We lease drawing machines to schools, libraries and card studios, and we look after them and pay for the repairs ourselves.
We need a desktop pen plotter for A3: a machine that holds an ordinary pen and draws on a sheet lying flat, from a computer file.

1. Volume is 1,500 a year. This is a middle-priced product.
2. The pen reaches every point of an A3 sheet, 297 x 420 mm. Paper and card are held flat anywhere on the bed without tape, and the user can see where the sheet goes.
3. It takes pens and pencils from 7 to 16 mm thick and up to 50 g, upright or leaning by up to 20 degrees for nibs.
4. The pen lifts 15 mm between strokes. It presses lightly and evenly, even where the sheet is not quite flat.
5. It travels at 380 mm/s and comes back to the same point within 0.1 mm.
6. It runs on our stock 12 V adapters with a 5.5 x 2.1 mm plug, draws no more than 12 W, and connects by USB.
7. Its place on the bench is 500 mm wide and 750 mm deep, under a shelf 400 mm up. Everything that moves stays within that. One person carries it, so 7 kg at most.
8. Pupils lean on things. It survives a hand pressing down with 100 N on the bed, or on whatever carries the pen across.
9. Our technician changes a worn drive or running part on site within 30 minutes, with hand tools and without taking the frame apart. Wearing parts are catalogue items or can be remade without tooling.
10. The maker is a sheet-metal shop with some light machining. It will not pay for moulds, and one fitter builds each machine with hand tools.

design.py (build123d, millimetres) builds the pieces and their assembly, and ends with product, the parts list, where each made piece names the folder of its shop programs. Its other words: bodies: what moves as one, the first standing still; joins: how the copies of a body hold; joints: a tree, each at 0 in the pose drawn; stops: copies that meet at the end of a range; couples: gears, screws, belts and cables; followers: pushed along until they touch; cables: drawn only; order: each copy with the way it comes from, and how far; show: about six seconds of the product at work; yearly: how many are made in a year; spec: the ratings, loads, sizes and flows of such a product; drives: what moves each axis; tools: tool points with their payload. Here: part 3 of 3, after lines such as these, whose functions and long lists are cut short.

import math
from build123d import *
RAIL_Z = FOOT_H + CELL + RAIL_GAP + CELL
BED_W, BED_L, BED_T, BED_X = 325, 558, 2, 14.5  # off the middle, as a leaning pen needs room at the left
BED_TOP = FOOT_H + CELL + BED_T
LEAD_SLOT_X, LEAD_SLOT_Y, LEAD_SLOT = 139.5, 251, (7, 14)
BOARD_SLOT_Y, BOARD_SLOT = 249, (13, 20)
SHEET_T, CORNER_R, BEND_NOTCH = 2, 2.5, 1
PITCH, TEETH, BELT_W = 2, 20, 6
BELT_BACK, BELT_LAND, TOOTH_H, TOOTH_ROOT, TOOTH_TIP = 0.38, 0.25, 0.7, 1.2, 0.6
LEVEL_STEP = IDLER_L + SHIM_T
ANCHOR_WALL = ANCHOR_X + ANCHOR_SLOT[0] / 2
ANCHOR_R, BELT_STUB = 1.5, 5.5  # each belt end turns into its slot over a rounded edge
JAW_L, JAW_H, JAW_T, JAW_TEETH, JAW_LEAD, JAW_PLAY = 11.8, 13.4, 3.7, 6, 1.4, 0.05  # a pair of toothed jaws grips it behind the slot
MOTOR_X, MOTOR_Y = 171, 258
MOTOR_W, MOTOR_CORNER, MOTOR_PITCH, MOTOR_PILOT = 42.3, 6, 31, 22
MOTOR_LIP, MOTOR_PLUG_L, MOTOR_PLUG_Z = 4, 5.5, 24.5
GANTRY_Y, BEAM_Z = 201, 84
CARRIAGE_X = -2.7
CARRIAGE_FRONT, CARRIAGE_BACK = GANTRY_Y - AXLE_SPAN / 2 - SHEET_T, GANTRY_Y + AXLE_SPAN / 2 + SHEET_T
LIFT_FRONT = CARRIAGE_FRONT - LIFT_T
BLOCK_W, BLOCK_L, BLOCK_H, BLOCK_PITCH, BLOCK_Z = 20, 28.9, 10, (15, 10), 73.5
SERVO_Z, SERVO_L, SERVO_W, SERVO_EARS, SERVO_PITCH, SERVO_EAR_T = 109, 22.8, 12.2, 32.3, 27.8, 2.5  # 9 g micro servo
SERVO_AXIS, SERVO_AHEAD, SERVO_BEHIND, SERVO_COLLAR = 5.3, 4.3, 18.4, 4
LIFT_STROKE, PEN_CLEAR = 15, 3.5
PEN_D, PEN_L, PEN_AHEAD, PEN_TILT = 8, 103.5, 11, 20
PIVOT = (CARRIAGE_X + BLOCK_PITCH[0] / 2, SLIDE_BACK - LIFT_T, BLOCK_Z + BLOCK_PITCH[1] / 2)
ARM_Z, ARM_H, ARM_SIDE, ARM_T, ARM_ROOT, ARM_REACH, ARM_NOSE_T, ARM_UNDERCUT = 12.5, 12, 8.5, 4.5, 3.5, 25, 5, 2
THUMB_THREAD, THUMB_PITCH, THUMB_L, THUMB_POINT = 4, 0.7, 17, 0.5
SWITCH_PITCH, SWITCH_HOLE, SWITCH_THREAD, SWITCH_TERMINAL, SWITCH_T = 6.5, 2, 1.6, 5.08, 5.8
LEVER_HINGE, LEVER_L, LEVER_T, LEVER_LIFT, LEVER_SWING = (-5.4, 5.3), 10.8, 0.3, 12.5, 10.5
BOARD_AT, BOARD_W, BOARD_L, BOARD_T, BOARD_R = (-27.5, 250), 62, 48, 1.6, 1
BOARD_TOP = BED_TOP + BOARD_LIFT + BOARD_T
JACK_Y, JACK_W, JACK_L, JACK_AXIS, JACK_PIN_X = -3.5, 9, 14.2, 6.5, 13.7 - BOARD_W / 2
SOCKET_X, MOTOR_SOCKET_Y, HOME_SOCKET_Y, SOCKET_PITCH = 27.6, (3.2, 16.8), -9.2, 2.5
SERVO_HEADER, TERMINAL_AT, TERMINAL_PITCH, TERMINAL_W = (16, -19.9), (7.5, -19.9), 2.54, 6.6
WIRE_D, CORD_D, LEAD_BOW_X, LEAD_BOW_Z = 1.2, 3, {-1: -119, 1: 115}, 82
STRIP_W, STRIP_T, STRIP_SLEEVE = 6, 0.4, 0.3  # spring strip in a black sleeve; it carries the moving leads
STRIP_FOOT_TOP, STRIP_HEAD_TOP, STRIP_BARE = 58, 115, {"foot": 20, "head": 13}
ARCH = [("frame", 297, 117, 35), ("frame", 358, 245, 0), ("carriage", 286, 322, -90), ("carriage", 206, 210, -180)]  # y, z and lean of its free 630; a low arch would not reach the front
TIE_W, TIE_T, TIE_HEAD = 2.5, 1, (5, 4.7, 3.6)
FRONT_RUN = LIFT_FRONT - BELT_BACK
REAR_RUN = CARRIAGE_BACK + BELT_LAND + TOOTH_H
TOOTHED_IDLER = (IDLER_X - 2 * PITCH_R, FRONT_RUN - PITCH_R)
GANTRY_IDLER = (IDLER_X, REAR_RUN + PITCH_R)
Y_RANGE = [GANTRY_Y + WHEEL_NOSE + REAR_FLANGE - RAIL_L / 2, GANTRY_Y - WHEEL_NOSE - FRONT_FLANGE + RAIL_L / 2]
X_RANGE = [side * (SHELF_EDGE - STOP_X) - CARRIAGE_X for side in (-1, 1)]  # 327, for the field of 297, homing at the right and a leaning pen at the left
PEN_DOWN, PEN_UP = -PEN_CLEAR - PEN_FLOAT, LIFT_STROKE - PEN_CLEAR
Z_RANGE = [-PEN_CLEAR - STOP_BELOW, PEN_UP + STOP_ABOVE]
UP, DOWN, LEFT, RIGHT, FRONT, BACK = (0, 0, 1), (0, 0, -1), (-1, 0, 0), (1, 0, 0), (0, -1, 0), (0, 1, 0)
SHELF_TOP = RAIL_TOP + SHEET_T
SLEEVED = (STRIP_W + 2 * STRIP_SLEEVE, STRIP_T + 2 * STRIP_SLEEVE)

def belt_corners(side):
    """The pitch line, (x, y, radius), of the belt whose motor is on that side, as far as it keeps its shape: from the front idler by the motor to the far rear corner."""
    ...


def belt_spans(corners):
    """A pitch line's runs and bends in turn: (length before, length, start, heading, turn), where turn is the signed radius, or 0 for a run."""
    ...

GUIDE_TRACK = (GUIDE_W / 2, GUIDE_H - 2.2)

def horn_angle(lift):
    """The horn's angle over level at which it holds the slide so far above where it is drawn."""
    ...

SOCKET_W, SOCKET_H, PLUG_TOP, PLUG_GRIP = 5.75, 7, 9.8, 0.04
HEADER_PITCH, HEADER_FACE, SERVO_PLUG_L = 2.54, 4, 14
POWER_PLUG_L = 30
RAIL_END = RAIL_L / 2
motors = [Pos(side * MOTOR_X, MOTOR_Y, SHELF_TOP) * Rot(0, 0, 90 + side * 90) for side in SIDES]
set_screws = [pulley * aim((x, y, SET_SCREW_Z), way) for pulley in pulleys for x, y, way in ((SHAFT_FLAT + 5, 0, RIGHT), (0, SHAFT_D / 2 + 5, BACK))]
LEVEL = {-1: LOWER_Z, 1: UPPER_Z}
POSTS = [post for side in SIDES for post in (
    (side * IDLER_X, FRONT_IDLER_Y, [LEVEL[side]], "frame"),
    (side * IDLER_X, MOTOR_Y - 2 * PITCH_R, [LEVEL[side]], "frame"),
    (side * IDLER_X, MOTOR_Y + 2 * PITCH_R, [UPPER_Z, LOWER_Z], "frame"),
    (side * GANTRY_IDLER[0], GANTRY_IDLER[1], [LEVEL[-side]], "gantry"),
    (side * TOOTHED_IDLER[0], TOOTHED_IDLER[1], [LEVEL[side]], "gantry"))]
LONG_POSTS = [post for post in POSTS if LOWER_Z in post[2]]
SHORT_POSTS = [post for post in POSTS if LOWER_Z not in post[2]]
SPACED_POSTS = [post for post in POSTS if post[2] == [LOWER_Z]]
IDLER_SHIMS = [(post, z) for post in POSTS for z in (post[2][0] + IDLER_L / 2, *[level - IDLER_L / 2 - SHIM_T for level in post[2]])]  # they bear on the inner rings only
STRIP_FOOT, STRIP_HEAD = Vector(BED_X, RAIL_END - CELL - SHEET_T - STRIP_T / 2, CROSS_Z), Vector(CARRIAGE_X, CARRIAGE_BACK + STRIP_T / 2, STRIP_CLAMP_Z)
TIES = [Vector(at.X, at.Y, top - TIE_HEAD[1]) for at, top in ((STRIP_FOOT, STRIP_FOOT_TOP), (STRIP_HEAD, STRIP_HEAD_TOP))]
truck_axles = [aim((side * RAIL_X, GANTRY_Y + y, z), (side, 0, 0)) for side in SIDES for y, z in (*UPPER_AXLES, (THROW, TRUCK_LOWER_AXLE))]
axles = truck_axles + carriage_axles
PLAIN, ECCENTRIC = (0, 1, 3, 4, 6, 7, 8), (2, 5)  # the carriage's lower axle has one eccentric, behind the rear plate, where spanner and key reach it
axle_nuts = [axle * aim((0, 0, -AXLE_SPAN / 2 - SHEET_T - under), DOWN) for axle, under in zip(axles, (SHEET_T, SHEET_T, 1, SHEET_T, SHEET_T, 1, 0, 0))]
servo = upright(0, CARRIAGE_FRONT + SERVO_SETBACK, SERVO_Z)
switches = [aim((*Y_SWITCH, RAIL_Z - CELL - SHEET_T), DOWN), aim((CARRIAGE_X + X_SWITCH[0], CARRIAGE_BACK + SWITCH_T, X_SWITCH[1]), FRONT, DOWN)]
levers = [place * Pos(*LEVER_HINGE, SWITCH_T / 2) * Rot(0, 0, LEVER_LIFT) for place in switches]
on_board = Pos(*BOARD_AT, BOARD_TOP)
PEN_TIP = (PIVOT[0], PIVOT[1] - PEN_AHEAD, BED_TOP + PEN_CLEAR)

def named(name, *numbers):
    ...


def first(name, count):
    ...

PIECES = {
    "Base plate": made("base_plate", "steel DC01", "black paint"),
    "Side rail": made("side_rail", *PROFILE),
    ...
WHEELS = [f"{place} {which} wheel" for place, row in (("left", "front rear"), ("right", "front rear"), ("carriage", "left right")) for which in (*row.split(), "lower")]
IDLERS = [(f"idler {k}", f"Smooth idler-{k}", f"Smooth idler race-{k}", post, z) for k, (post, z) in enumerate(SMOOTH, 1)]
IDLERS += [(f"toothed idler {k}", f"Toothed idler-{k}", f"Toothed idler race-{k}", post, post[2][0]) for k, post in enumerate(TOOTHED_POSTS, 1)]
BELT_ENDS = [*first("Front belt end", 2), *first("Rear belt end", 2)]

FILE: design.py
MOTOR_BODY = ("Motor caps", "Motor stator", "Motor coils", "Motor bearings", "Motor tie screws", "Motor connector")


def wheel_copies(k):
    """Tyre, the two outer rings, the two inner rings and the shim on axle k."""
    kind, n = ("Truck", k) if k < len(truck_axles) else ("Carriage", k - len(truck_axles))
    return f"{kind} tyre-{n + 1}", *[named(f"{kind} bearing {ring} ring", 2 * n + 1, 2 * n + 2) for ring in ("outer", "inner")], f"Bearing shim-{k + 1}"


def spacer_copies(k):
    """The spacers of axle k: under its head, then toward its nut."""
    name, n = ("Wheel spacer", PLAIN.index(k)) if k in PLAIN else ("Eccentric spacer", ECCENTRIC.index(k))
    return named(name, 2 * n + 1, 2 * n + 2)


def axle_copies(k):
    return [*wheel_copies(k)[2], wheel_copies(k)[3], *spacer_copies(k), f"Axle nut-{k + 1}" if k < len(axle_nuts) else "Lower carriage axle nut-1"]


def post_copies(post):
    """Screw, spacer if there is one, and nut of an idler post."""
    screw = f"Long idler screw-{LONG_POSTS.index(post) + 1}" if post in LONG_POSTS else f"Short idler screw-{SHORT_POSTS.index(post) + 1}"
    return screw, named("Idler spacer", SPACED_POSTS.index(post) + 1) if post in SPACED_POSTS else [], f"Idler nut-{POSTS.index(post) + 1}"


def shim_copies(post):
    """The shims of an idler post, from the top."""
    return [f"Idler shim-{k}" for k, (on, _) in enumerate(IDLER_SHIMS, 1) if on == post]


BODIES = {
    "frame": [],
    "gantry": ["Gantry beam-1", "Left idler shelf-1", "Right idler shelf-1", *first("Truck axle screw", 6), *first("Axle washer", 2),
               *[copy for name in ("Outer truck plate", "Inner truck plate", "Beam end screw", "Beam top screw", "Beam slot nut") for copy in first(name, 2)],
               *[copy for k in range(6) for copy in axle_copies(k)], *[race for _, _, race, post, _ in IDLERS if post[3] == "gantry"],
               *[copy for post in POSTS if post[3] == "gantry" for screw, spacer, nut in [post_copies(post)] for copy in (screw, *spacer, *shim_copies(post), nut)]],
    "carriage": ["Front carriage plate-1", "Rear carriage plate-1", "Lift plate-1", "Guide rail-1", "Slide stop pin-1", "Servo case-1", "Lower carriage axle screw-1", "Eccentric spacer-5",
                 "Support strip head-1", "Strip clamp-3", "Cable tie-2", "Home switch-2", *named("Switch screw", 3, 4), *first("Guide screw", 3), *first("Belt clamp screw", 8),
                 *[copy for name in ("Upper carriage axle screw", "Servo spacer", "Servo screw", "Strip head screw") for copy in first(name, 2)], *BELT_ENDS,
                 *[copy for name in ("Lift plate screw", "Inner belt jaw", "Outer belt jaw") for copy in first(name, 4)], *[copy for k in range(6, 9) for copy in axle_copies(k)]],
    "pen slide": ["Pen slide-1", "Guide block-1", "Lift sleeve-1", "Lift sleeve screw-1", *first("Slide screw", 2), *first("Cradle screw", 2)],
    "pen holder": ["Pen cradle-1", "Pen-1"],
    "thumbscrew": ["Thumbscrew-1"],
    "servo horn": ["Servo horn-1"],
    "left ball cages": ["Motor ball cages-1"],
    "right ball cages": ["Motor ball cages-2"],
    "left rotor": ["Motor rotor-1", "Drive pulley-1", *named("Pulley set screw", 1, 2)],
    "right rotor": ["Motor rotor-2", "Drive pulley-2", *named("Pulley set screw", 3, 4)],
    "Y switch lever": ["Home switch lever-1"],
    "X switch lever": ["Home switch lever-2"],
    **{name: [wheel_copies(k)[0], *wheel_copies(k)[1]] for k, name in enumerate(WHEELS)},
    **{name: [wheel] for name, wheel, *_ in IDLERS},
}


def joint(name, kind, on, moves, at, axis, **more):
    return {"name": name, "type": kind, "on": on, "moves": moves, "at": [round(v, 3) for v in at], "axis": [round(v) for v in axis], **more}


def span(low, high):
    return [round(low, 2), round(high, 2)]


JOINTS = [
    joint("Y", "slide", "frame", "gantry", (0, GANTRY_Y, RAIL_Z), FRONT, range=span(*Y_RANGE)),
    joint("X", "slide", "gantry", "carriage", (CARRIAGE_X, GANTRY_Y, BEAM_Z), RIGHT, range=span(*X_RANGE)),
    joint("Z", "slide", "carriage", "pen slide", (CARRIAGE_X, LIFT_FRONT - GUIDE_TRACK[1], BLOCK_Z), UP, range=Z_RANGE),  # between the ends of the stop pin's slot; a pen meets the paper 1 before the lower
    joint("pen servo", "hinge", "carriage", "servo horn", (servo * Pos(SERVO_AXIS, 0)).position, FRONT,
          range=span(*[horn_angle(z) - horn_angle(0) for z in (PEN_DOWN, PEN_UP)])),
    joint("pen tilt", "hinge", "pen slide", "pen holder", PIVOT, FRONT, range=[0, PEN_TILT], holds_by=["Cradle screw-1", "Pen cradle-1"]),
    joint("pen clamp", "screw", "pen holder", "thumbscrew", Vector(PIVOT) + (0, -ARM_REACH, ARM_Z), FRONT, pitch=THUMB_PITCH, range=[0, 22 * 360], comes_out=True),  # a 16 mm pen takes 12 turns
    *[joint(f"{name} motor{part}", "hinge", on, moves, place.position, UP) for name, place in zip(("left", "right"), motors)
      for part, on, moves in ((" bearings", "frame", f"{name} ball cages"), ("", f"{name} ball cages", f"{name} rotor"))],
    *[joint(f"{name} home", "hinge", on, f"{name} switch lever", place.position, -place.z_axis.direction, range=[0, LEVER_SWING])
      for name, on, place in zip("YX", ("frame", "carriage"), levers)],
    *[joint(name, "hinge", "gantry" if axle in truck_axles else "carriage", name, axle.position, axle.z_axis.direction) for name, axle in zip(WHEELS, axles)],
    *[joint(name, "hinge", post[3], name, (post[0], post[1], z), UP) for name, _, _, post, z in IDLERS],
]

COUPLES = [
    # CoreXY: the left rotor turns by Y - X and the right rotor by -(X + Y), 40 mm to a turn. Each turns on its ball cages and these in the motor, so the two shares add;
    # the cages take all of Y's share, and the idlers, which turn with their belts, are left without couples
    *[{"follows": name, "drive": axis, "ratio": way * 360 / (PITCH * TEETH), "cable": True}
      for name, axis, way in (("left motor bearings", "Y", 1), ("left motor", "X", -1), ("right motor bearings", "Y", -1), ("right motor", "X", -1))],
    # The eccentric spacers press the wheels into their slots, and the tightened axles keep that setting.
    *[{"follows": name, "drive": "Y" if k < 6 else "X", "between": [wheel_copies(k)[0], ("Side rail-1", "Side rail-2", "Gantry beam-1")[k // 3]], "friction": True} for k, name in enumerate(WHEELS)],
]


def put(copies, way=UP, travel=40):
    return {"put": [copies] if isinstance(copies, str) else list(copies), "from": list(way), "travel": travel}


def start(copies):
    return {"put": [copies] if isinstance(copies, str) else list(copies)}


def group(name, *steps):
    return {"group": name, "steps": list(steps)}


def opposite(way):
    return [-v for v in way]


def wheel_group(k, head):
    tyre_copy, outer, inner, shim_copy = wheel_copies(k)
    return group(WHEELS[k], start(tyre_copy), put((outer[0], inner[0]), head, 10), put(shim_copy, opposite(head), 10), put((outer[1], inner[1]), opposite(head), 10))


def axle_steps(three, head):
    """Spacers and wheels go onto the axle screws from their free ends."""
    way = opposite(head)
    return [put([spacer_copies(k)[0] for k in three], way), *[step for k in three for step in (wheel_group(k, head), put("@" + WHEELS[k], way))], put([spacer_copies(k)[1] for k in three], way)]


def post_steps(post):
    screw, spacer, nut = post_copies(post)
    top, *under = shim_copies(post)
    idlers = [(wheel, race) for _, wheel, race, on, _ in IDLERS if on == post]
    return [put(screw), *[put(copies, DOWN) for copies in (*spacer, top, *[copies for pair in zip(idlers, under) for copies in pair])], put(nut, DOWN, 20)]


def truck_group(n, name, out):
    three, way = range(3 * n - 3, 3 * n), opposite(out)
    shelf = group(f"{name} shelf", start(f"{name.title()} idler shelf-1"), *post_steps(POSTS[5 * n - 2]), *post_steps(POSTS[5 * n - 1]))
    return group(f"{name} truck", start(f"Outer truck plate-{n}"), put([f"Truck axle screw-{k + 1}" for k in three], out), *axle_steps(three, out), put(f"Inner truck plate-{n}", way),
                 shelf, put(f"@{name} shelf", way), put(f"Axle washer-{n}", way, 15), put([f"Axle nut-{k + 1}" for k in three], way, 10))


def motor_corner(n, name):
    radial = [[round(v, 4) for v in place.z_axis.direction] for place in set_screws]
    return group(f"{name} motor corner", start(f"{name.title()} motor bracket-1"), put([f"{part}-{n}" for part in (*MOTOR_BODY, "Motor ball cages", "Motor rotor")]),
                 put(named("Motor screw", *range(4 * n - 3, 4 * n + 1)), DOWN, 15), put(f"Drive pulley-{n}", DOWN),
                 *[put(f"Pulley set screw-{k}", radial[k - 1], 8) for k in (2 * n - 1, 2 * n)], *post_steps(POSTS[5 * n - 4]), *post_steps(POSTS[5 * n - 3]))


def cross_group(n, name):
    """Its slot nuts slide in from the nearer end, the inner ones first."""
    nuts = [put(copies, way, 150) for k, way in ((0, LEFT), (1, RIGHT)) for copies in (
        [f"Plate slot nut-{2 * n - 1 + k}", f"Foot slot nut-{2 * n - 1 + k}", f"Cross member slot nut-{4 * n - 2 + 2 * k}"], f"Cross member slot nut-{4 * n - 3 + 2 * k}")]
    middle = [put(f"Strip slot nut-{k}", way, 250) for k, way in ((1, LEFT), (2, RIGHT)) if n == 2]
    return group(name, start(f"Cross member-{n}"), *middle, *nuts, put(named("Foot", 2 * n - 1, 2 * n), DOWN), put(named("Foot screw", 2 * n - 1, 2 * n), DOWN))


# Axle and idler nuts are tightened to 1.5 N m, the belt jaws' screws to 0.05 N m. Screws without a lock nut take medium thread lock; those of the servo, the switches, the board and the cradle go in dry.
# With its axis at the home stop and a feeler of 0.5 on the tip of its lever, each switch is slid up until it just clicks, and then tightened.
ORDER = [
    start("Base plate-1"),
    put(first("Board standoff", 4), DOWN), put([*first("Motor lead grommet", 2), "Board slot grommet-1"]),
    put("Plate support-1", DOWN), put(first("Support screw", 2)), *[put(first(name, 2), DOWN) for name in ("Support foot shim", "Support foot", "Support foot screw")],
    cross_group(2, "rear cross member"), put("@rear cross member", DOWN), put(named("Plate screw", 3, 4)),
    put("Strip clamp-1", DOWN), put("Support strip foot-1", UP, 60), put("Strip clamp-2", DOWN), put(first("Strip foot screw", 2), FRONT, 15),

    group("controller", start("Controller board-1"), put([*first("Motor socket", 2), "Home socket-1", "Servo header-1", "Power jack-1", "USB socket-1"]), put(("Pause button-1", "Pause button cap-1"))),
    put("@controller"), put(first("Cover spacer", 4)), put("Board cover-1"), put(first("Board screw", 4)),
    put([*first("Motor plug", 2), "Home plug-1"], UP, 12), put("Servo plug-1", RIGHT, 12),

    motor_corner(1, "left"), motor_corner(2, "right"), put("@left motor corner", BACK, 80), put("@right motor corner", BACK, 80), put(named("Cross member screw", 5, 6, 7, 8), BACK),
    group("left rail", start("Side rail-1"), put("Rail slot nut-6", BACK, 60), put("Rail slot nut-5", BACK)),
    group("Y switch", start("Switch plate-1"), put(("Home switch-1", "Home switch lever-1"), DOWN), put(first("Switch screw", 2), DOWN)),
    group("right rail", start("Side rail-2"), put(("Rail slot nut-8", "Switch plate slot nut-1"), BACK, 60), put(("Rail slot nut-7", "Switch plate slot nut-2"), BACK, 60)),
    put("@left rail", FRONT, 600), put("@right rail", FRONT, 600), put(named("Rail end screw", 5, 6, 7, 8), BACK), put(named("Rail top screw", 5, 6, 7, 8)),
    put("@Y switch", DOWN), put(first("Switch plate screw", 2), DOWN),

    group("gantry",
          start("Gantry beam-1"),
          group("carriage",
                start("Lift plate-1"), put("Slide stop pin-1", FRONT, 20), put(first("Servo spacer", 2), BACK), put(("Servo case-1", "Servo horn-1")), put(first("Servo screw", 2), BACK),
                put("Front carriage plate-1", BACK), put(first("Lift plate screw", 4), BACK), put("Lower carriage axle nut-1", FRONT),
                put(first("Upper carriage axle screw", 2), FRONT), *axle_steps((6, 7), FRONT), put("Rear carriage plate-1", BACK), put(named("Axle nut", 7, 8), BACK),
                put(("Home switch-2", "Home switch lever-2"), BACK, 20), put(named("Switch screw", 3, 4), BACK),
                put(("Guide rail-1", "Guide block-1"), DOWN, 60), {**put("Guide screw-1", FRONT, 15), "aside": {"Guide block-1": [0, 0, 2]}},
                {**put(named("Guide screw", 2, 3), FRONT, 15), "aside": {"Guide block-1": [0, 0, -14.5]}},
                group("slide", start("Pen slide-1"), put("Lift sleeve-1", BACK), put("Lift sleeve screw-1", BACK)),
                put("@slide", FRONT), put(first("Slide screw", 2), FRONT), put("Pen cradle-1", FRONT), put(first("Cradle screw", 2), FRONT)),
          put("@carriage", LEFT, 280),
          # The lower wheel goes in on the beam. With its screw snug, the eccentric is turned up by the right until a finger can just slip the wheel, and held while the screw is tightened.
          wheel_group(8, FRONT), put("@carriage lower wheel", DOWN), put(spacer_copies(8), DOWN), put("Eccentric spacer-5", BACK), put("Lower carriage axle screw-1", BACK),
          put("Beam slot nut-1", LEFT), put("Beam slot nut-2", RIGHT),
          truck_group(1, "left", LEFT), put("@left truck", LEFT, 70), truck_group(2, "right", RIGHT), put("@right truck", RIGHT, 70),
          put("Beam end screw-1", LEFT), put("Beam end screw-2", RIGHT), put(first("Beam top screw", 2))),
    put("@gantry", FRONT, 540),

    put(named("Rail slot nut", 2, 4), FRONT), put(named("Rail slot nut", 1, 3), FRONT),
    cross_group(1, "front cross member"), put("@front cross member", DOWN), put(named("Plate screw", 1, 2)),
    *[step for n, name in ((1, "left"), (2, "right")) for step in (
        group(f"{name} front corner", start(f"{name.title()} front bracket-1"), *post_steps(POSTS[5 * n - 5])), put(f"@{name} front corner", FRONT))],
    # The frame's screws stay snug until the gantry has been run to each end, where its trucks set the rails' gauge; the plate is then slid until its field's right edge lies 8 inside the pen's travel.
    put([*first("Rail end screw", 4), *first("Cross member screw", 4)], FRONT), put(first("Rail top screw", 4)),

    # The belts are clamped with the front idlers at the slack end of their slots; the idlers are then drawn forward until each belt pulls 14 N and the gantry is square.
    *[{"put": [copy], "in_place": "threaded"} for copy in ("Lower belt-1", "Upper belt-1", *BELT_ENDS)],
    *[step for n, way in ((2, RIGHT), (4, LEFT), (1, LEFT), (3, RIGHT)) for step in (
        put(f"Inner belt jaw-{n}", DOWN, 20 if n % 2 else 20 + LEVEL_STEP), put(f"Outer belt jaw-{n}", way, 20), put(named("Belt clamp screw", 2 * n - 1, 2 * n), way, 10))],
    put("Support strip head-1", BACK, 15), put("Strip clamp-3", BACK, 15), put(first("Strip head screw", 2), BACK, 15), *[{"put": [copy], "in_place": "tied"} for copy in first("Cable tie", 2)],
    put("Pen-1", UP, 110), put("Thumbscrew-1", FRONT, 20), put("Power plug-1", LEFT, 12),
]


def cable(d, finish, *through):
    return {"d": d, "finish": finish, "through": [[body, [round(v, 2) for v in at], [round(v, 3) for v in Vector(way).normalized()]] for body, at, way in through]}


def belt_cords(side, name):
    """The tension cord of a belt from jaws to jaws, and the two toothed stretches past the gantry's idlers that change their length, each as a band of five strands.
    The belt runs over its pulley; there the cord is fast to what turns in the motor"""
    (x0, y0, _), *_, (x1, y1, _) = belt_corners(side)
    outward, d = (side, 0, 0), BELT_W / 5
    stub = side * (ANCHOR_WALL + BELT_STUB)
    front = [("carriage", (CARRIAGE_X + stub, FRONT_RUN - 0.3), outward), ("gantry", (side * TOOTHED_IDLER[0], FRONT_RUN - 0.3), outward),
             ("gantry", (x0, TOOTHED_IDLER[1]), FRONT), ("frame", (x0, y0), FRONT)]
    rear = [("frame", (x1, y1), FRONT), ("gantry", (x1, GANTRY_IDLER[1]), FRONT), ("gantry", (-side * GANTRY_IDLER[0], REAR_RUN - 0.3), outward),
            ("carriage", (CARRIAGE_X - stub, REAR_RUN - 0.3), outward)]
    fixed = [point for _, _, at, way, _ in belt_spans(belt_corners(side))[1:] for point in (
        [(f"{name} {body}", (at.X, at.Y + y), way) for body, y in (("ball cages", -0.5), ("rotor", 0.5))] if abs(at.X) < MOTOR_X else [("frame", (at.X, at.Y), way)])]
    start = [("carriage", (CARRIAGE_X + side * (ANCHOR_WALL - BELT_BACK), y), FRONT) for y in (CARRIAGE_FRONT + JAW_L, LIFT_FRONT + ANCHOR_R)]
    end = [("carriage", (CARRIAGE_X - side * (ANCHOR_WALL - BELT_LAND - TOOTH_H), y), FRONT) for y in (CARRIAGE_BACK - ANCHOR_R, CARRIAGE_BACK - SHEET_T - JAW_L)]
    strands = [(0.5, 0, start + front + fixed + rear + end), *[(d, k * d, run) for run in (front, rear) for k in range(-2, 3)]]
    return [cable(size, "black rubber", *[(body, (*at, LEVEL[side] + z), way) for body, at, way in run]) for size, z, run in strands]


UNDER_BED, ON_STRIP = BED_TOP - BED_T - 6, (SLEEVED[1] + WIRE_D) / 2
PLUG_X, PLUG_Z = BOARD_AT[0] + SOCKET_X, BOARD_TOP + PLUG_TOP
ALONG_X, ALONG_Y, ALONG_Z = (WIRE_D, 0, 0), (0, WIRE_D, 0), (0, 0, WIRE_D)


def lead(colours, *through, d=WIRE_D):
    """Wires side by side; each point is (body, middle, heading, step from wire to wire)."""
    middle = (len(colours) - 1) / 2
    return [cable(d, f"{colour} plastic", *[(body, Vector(at) + Vector(step) * (k - middle), way) for body, at, way, step in through]) for k, colour in enumerate(colours)]


def into_plug(x, y, plug_y):
    """Up through the slot beside the board, and down into a plug from above."""
    return [("frame", (x, y, BED_TOP), UP, ALONG_Y), ("frame", ((x + PLUG_X) / 2, (y + plug_y) / 2, PLUG_Z + 6), (PLUG_X - x, plug_y - y, 0), ALONG_Y),
            ("frame", (PLUG_X, plug_y, PLUG_Z), DOWN, (0, SOCKET_PITCH, 0))]


def motor_lead(side, plug_y):
    inward, drop, rise, y = (-side, 0, 0), BED_X + side * LEAD_SLOT_X, BED_X + side * 3, BOARD_SLOT_Y
    connector = side * (MOTOR_X - MOTOR_W / 2 - MOTOR_PLUG_L)
    return lead(("blue", "white", "orange", "black"),
                ("frame", (connector, MOTOR_Y, SHELF_TOP + MOTOR_PLUG_Z), inward, (0, 2, 0)),
                ("frame", (LEAD_BOW_X[side], MOTOR_Y - 2, LEAD_BOW_Z), (side * 0.2, 0, -1), ALONG_Y),
                ("frame", (drop, LEAD_SLOT_Y, BED_TOP), DOWN, ALONG_Y), ("frame", (drop - side * 8, LEAD_SLOT_Y, UNDER_BED), inward, ALONG_Y),
                ("frame", (rise + side * 8, y, UNDER_BED), inward, ALONG_Y), *into_plug(rise, y, BOARD_AT[1] + plug_y))


def arch(out, step=ALONG_X):
    """Along the support strip from its foot to the carriage, so far to the arch's outside. 
    at the far corner it bends to R65 (580 MPa), and it keeps 6 from the rear belts."""
    points = []
    for k, (body, y, z, lean) in enumerate(ARCH, 1):
        c, s = math.cos(math.radians(lean)), math.sin(math.radians(lean))
        points.append((body, (STRIP_FOOT.X + (STRIP_HEAD.X - STRIP_FOOT.X) * k / (len(ARCH) + 1), y + out * c, z - out * s), (0, s, c), step))
    return [("frame", (STRIP_FOOT.X, STRIP_FOOT.Y + out, STRIP_FOOT_TOP), UP, step), *points, ("carriage", (STRIP_HEAD.X, STRIP_HEAD.Y - out, STRIP_HEAD_TOP), DOWN, step)]


def tied_on(out):
    """Through the tie at the strip's foot, over the arch, and through the tie on the carriage."""
    return [("frame", TIES[0] + (0, out, -TIE_W), UP, ALONG_X), *arch(out), ("carriage", TIES[1] + (0, -out, -TIE_W), DOWN, ALONG_X)]


def support_strip():
    """The free length of the spring strip, drawn as a band of strands"""
    d = SLEEVED[1]
    return lead(["black"] * STRIP_W, *arch(0, (d, 0, 0)), d=d)


def servo_lead():
    """Yellow is the pulse, red 5 V and white the return. It lies on the outside of the arch."""
    plug = on_board * Pos(SERVO_HEADER) * Pos(HEADER_FACE + SERVO_PLUG_L, 0, HEADER_PITCH / 2)
    end, beside = (servo * Pos(SERVO_L / 2, 0, 4 - SERVO_BEHIND)).position, STRIP_FOOT.X + STRIP_W + 2
    return lead(("yellow", "red", "white"),
                ("frame", plug.position, RIGHT, (0, -HEADER_PITCH, 0)), ("frame", (beside + 2, BOARD_SLOT_Y - 6, BOARD_TOP + 3), BACK, ALONG_X),
                ("frame", (beside, STRIP_FOOT.Y + 2, TIES[0].Z - 13), (-1, 0.5, 1), (0.8, 0.4, 0.8)), *tied_on(ON_STRIP),
                ("carriage", end + (-3, 8, -6), RIGHT, ALONG_Z), ("carriage", end + (5, 4, -2), FRONT, ALONG_Z), ("carriage", end, LEFT, ALONG_Z))

def switch_leads():
    """From each switch's common and make terminals to the home plug, whose middle pole is their common. The X switch's pair lies on the inside of the arch."""
    y_end, x_end = [(place * Pos(-SWITCH_TERMINAL / 2, -5, SWITCH_T / 2)).position for place in switches]
    home, y = BOARD_AT[1] + HOME_SOCKET_Y, BOARD_SLOT_Y - 6
    y_lead = lead(("black", "black"), ("frame", y_end, BACK, (SWITCH_TERMINAL, 0, 0)), ("frame", (y_end.X - 16, y, UNDER_BED), LEFT, ALONG_Y),
                  ("frame", (BED_X + 12, y, UNDER_BED), LEFT, ALONG_Y), *into_plug(BED_X + 3, y, home + SOCKET_PITCH / 2))
    x_lead = lead(("black", "black"), ("frame", (PLUG_X, home - SOCKET_PITCH / 2, PLUG_Z), UP, (0, SOCKET_PITCH, 0)),
                  ("frame", (BED_X - 4, y - 4, PLUG_Z + 8), (1, 1, 0), ALONG_X), ("frame", (BED_X, STRIP_FOOT.Y - 5, TIES[0].Z - 7), BACK, ALONG_X), *tied_on(-ON_STRIP),
                  ("carriage", STRIP_HEAD + (0, SHEET_T + WIRE_D, 0), DOWN, ALONG_X), ("carriage", x_end, RIGHT, (0, 0, SWITCH_TERMINAL)))
    return y_lead + x_lead


def power_cord():
    """Leftward from its plug, over the plate's edge to the floor, and out under the rear cross member to the adapter, which is left out like the USB lead"""
    plug = (on_board * Pos(-BOARD_W / 2 - POWER_PLUG_L, JACK_Y, JACK_AXIS)).position
    edge, floor = BED_X - BED_W / 2, CORD_D / 2
    return cable(CORD_D, "black plastic", ("frame", plug, LEFT), ("frame", (edge, plug.Y - 16, BED_TOP + 8), (-1, -0.2, -0.2)),
                 ("frame", (edge - 25, plug.Y, floor), BACK), ("frame", (edge - 25, RAIL_END, floor), BACK))


def plot(x, y, seconds):
    return {"move": {"X": x, "Y": y}, "seconds": seconds}


def pen(lift):
    return {"move": {"pen servo": round(horn_angle(lift) - horn_angle(0), 2)}, "seconds": 0.3}


product = {
    "name": "CoreXY pen plotter, A3",
    "yearly": 1500,
    "pieces": PIECES,
    "bodies": BODIES,
    "joins": [
        *[[ring, wheel_copies(k)[0], "press"] for k in range(len(axles)) for ring in wheel_copies(k)[1]],
        *[[copy, "Base plate-1", "press"] for copy in first("Board standoff", 4)],  # their heads are clinched into the sheet
        ["Slide stop pin-1", "Lift plate-1", "press"],
        *[[f"{jaw} belt jaw-{n}", end, "clamp"] for n, end in enumerate(BELT_ENDS, 1) for jaw in ("Inner", "Outer")],  # the belt's pull seats each pair of jaws on its plate
        ["Cable tie-1", "Support strip foot-1", "tie"], ["Cable tie-2", "Support strip head-1", "tie"],
        *[[copy, "Controller board-1", "solder"] for copy in (*first("Motor socket", 2), "Home socket-1", "Servo header-1", "Power jack-1", "USB socket-1", "Pause button-1")],
        # The plugs hold by the friction of their contacts, and are pulled by hand
        *[[f"{name} plug-{n}", f"{name} {seat}-{n}", "press"] for name, seat, n in (("Motor", "socket", 1), ("Motor", "socket", 2), ("Home", "socket", 1), ("Servo", "header", 1), ("Power", "jack", 1))],
    ],
    "joints": JOINTS,
    "stops": [
        {"joint": "Y", "at": JOINTS[0]["range"][0], "between": ["Truck tyre-5", "Right motor bracket-1"]},
        {"joint": "Y", "at": JOINTS[0]["range"][1], "between": ["Truck tyre-4", "Right front bracket-1"]},
        {"joint": "X", "at": JOINTS[1]["range"][0], "between": ["Rear carriage plate-1", "Left idler shelf-1"]},
        {"joint": "X", "at": JOINTS[1]["range"][1], "between": ["Rear carriage plate-1", "Right idler shelf-1"]},
        *[{"joint": "Z", "at": z, "between": ["Pen slide-1", "Slide stop pin-1"]} for z in Z_RANGE],
    ],
    "couples": COUPLES,
    "followers": [
        {"joint": "Z", "between": ["Lift sleeve-1", "Servo horn-1"], "toward": -1},
        {"joint": "Y home", "between": ["Home switch lever-1", "Inner truck plate-2"], "toward": -1},
        {"joint": "X home", "between": ["Home switch lever-2", "Right idler shelf-1"], "toward": -1},
    ],
    "drives": [
        {"joint": "X", "by": ["Motor stator-1", "Motor rotor-1"], "rated": 17, "peak": 34, "speed": 380, "with": "Y"},
        {"joint": "Y", "by": ["Motor stator-2", "Motor rotor-2"], "rated": 17, "peak": 34, "speed": 380, "with": "X"},
        {"joint": "pen servo", "by": ["Servo case-1", "Servo horn-1"], "rated": 0.05, "peak": 0.15, "speed": 500},
    ],
    "tools": [{"on": "Pen-1", "at": list(PEN_TIP), "payload_kg": 0.05}],
    # 12 V, 1.5 A: adapter, power cord, power jack, fuse and diode on the board; it feeds both stepper drivers and the 5 V converter.
    # 5 V, 2 A: converter AP63205; it feeds the pen servo and the 3.3 V regulator. 3.3 V, 0.25 A: MCP1700; it feeds the controller STM32F042.
    # USB: the socket's data pair goes to the controller, and 5.1 kilohm from each CC contact to ground; its 5 V feeds nothing.
    # Left and right motor: a TMC2226 each (rated 2 A a phase, set to 0.85 A), motor plugs 1 and 2, four wires under the plate.
    # Pen servo with its potentiometer: timer output and 5 V, servo plug, three wires over the arch.
    # Y and X home switch: an input each, home plug, two wires each. Pause button: on the board; an input, and it switches both drivers off; the machine homes before it resumes.
    "cables": [*belt_cords(-1, "left"), *belt_cords(1, "right"), *motor_lead(-1, MOTOR_SOCKET_Y[0]), *motor_lead(1, MOTOR_SOCKET_Y[1]),
               *servo_lead(), *switch_leads(), *support_strip(), power_cord()],
    "order": ORDER,
    "show": [{"light": True, "seconds": 0.1}, pen(PEN_UP), plot(-110, 60, 0.5),
             pen(-PEN_CLEAR), plot(130, 60, 0.7), plot(130, 400, 1), plot(-110, 400, 0.7), plot(10, 230, 0.6), plot(-110, 60, 0.6),
             pen(PEN_UP), plot(0, 0, 0.5), pen(0)],
    "spec": {"size": [560, 475, None], "grams": 6130, "volts": 12, "watts": 12,
             "mates": [["Left motor bracket-1", "NEMA 17"], ["Right motor bracket-1", "NEMA 17"]],
             "work": [{"drive": "pen servo", "by": "motor", "out": "Z", "travel": LIFT_STROKE, "newtons": 1.5, "rated": 150}],
             "loads": [{"on": "Pen cradle-1", "newtons": 5, "way": list(BACK)}, {"joint": "pen clamp", "newton_metres": 0.3},
                       *[{"on": copy, "newtons": 100, "way": list(DOWN)} for copy in ("Base plate-1", "Gantry beam-1")]]},  # a hand that leans on them
}
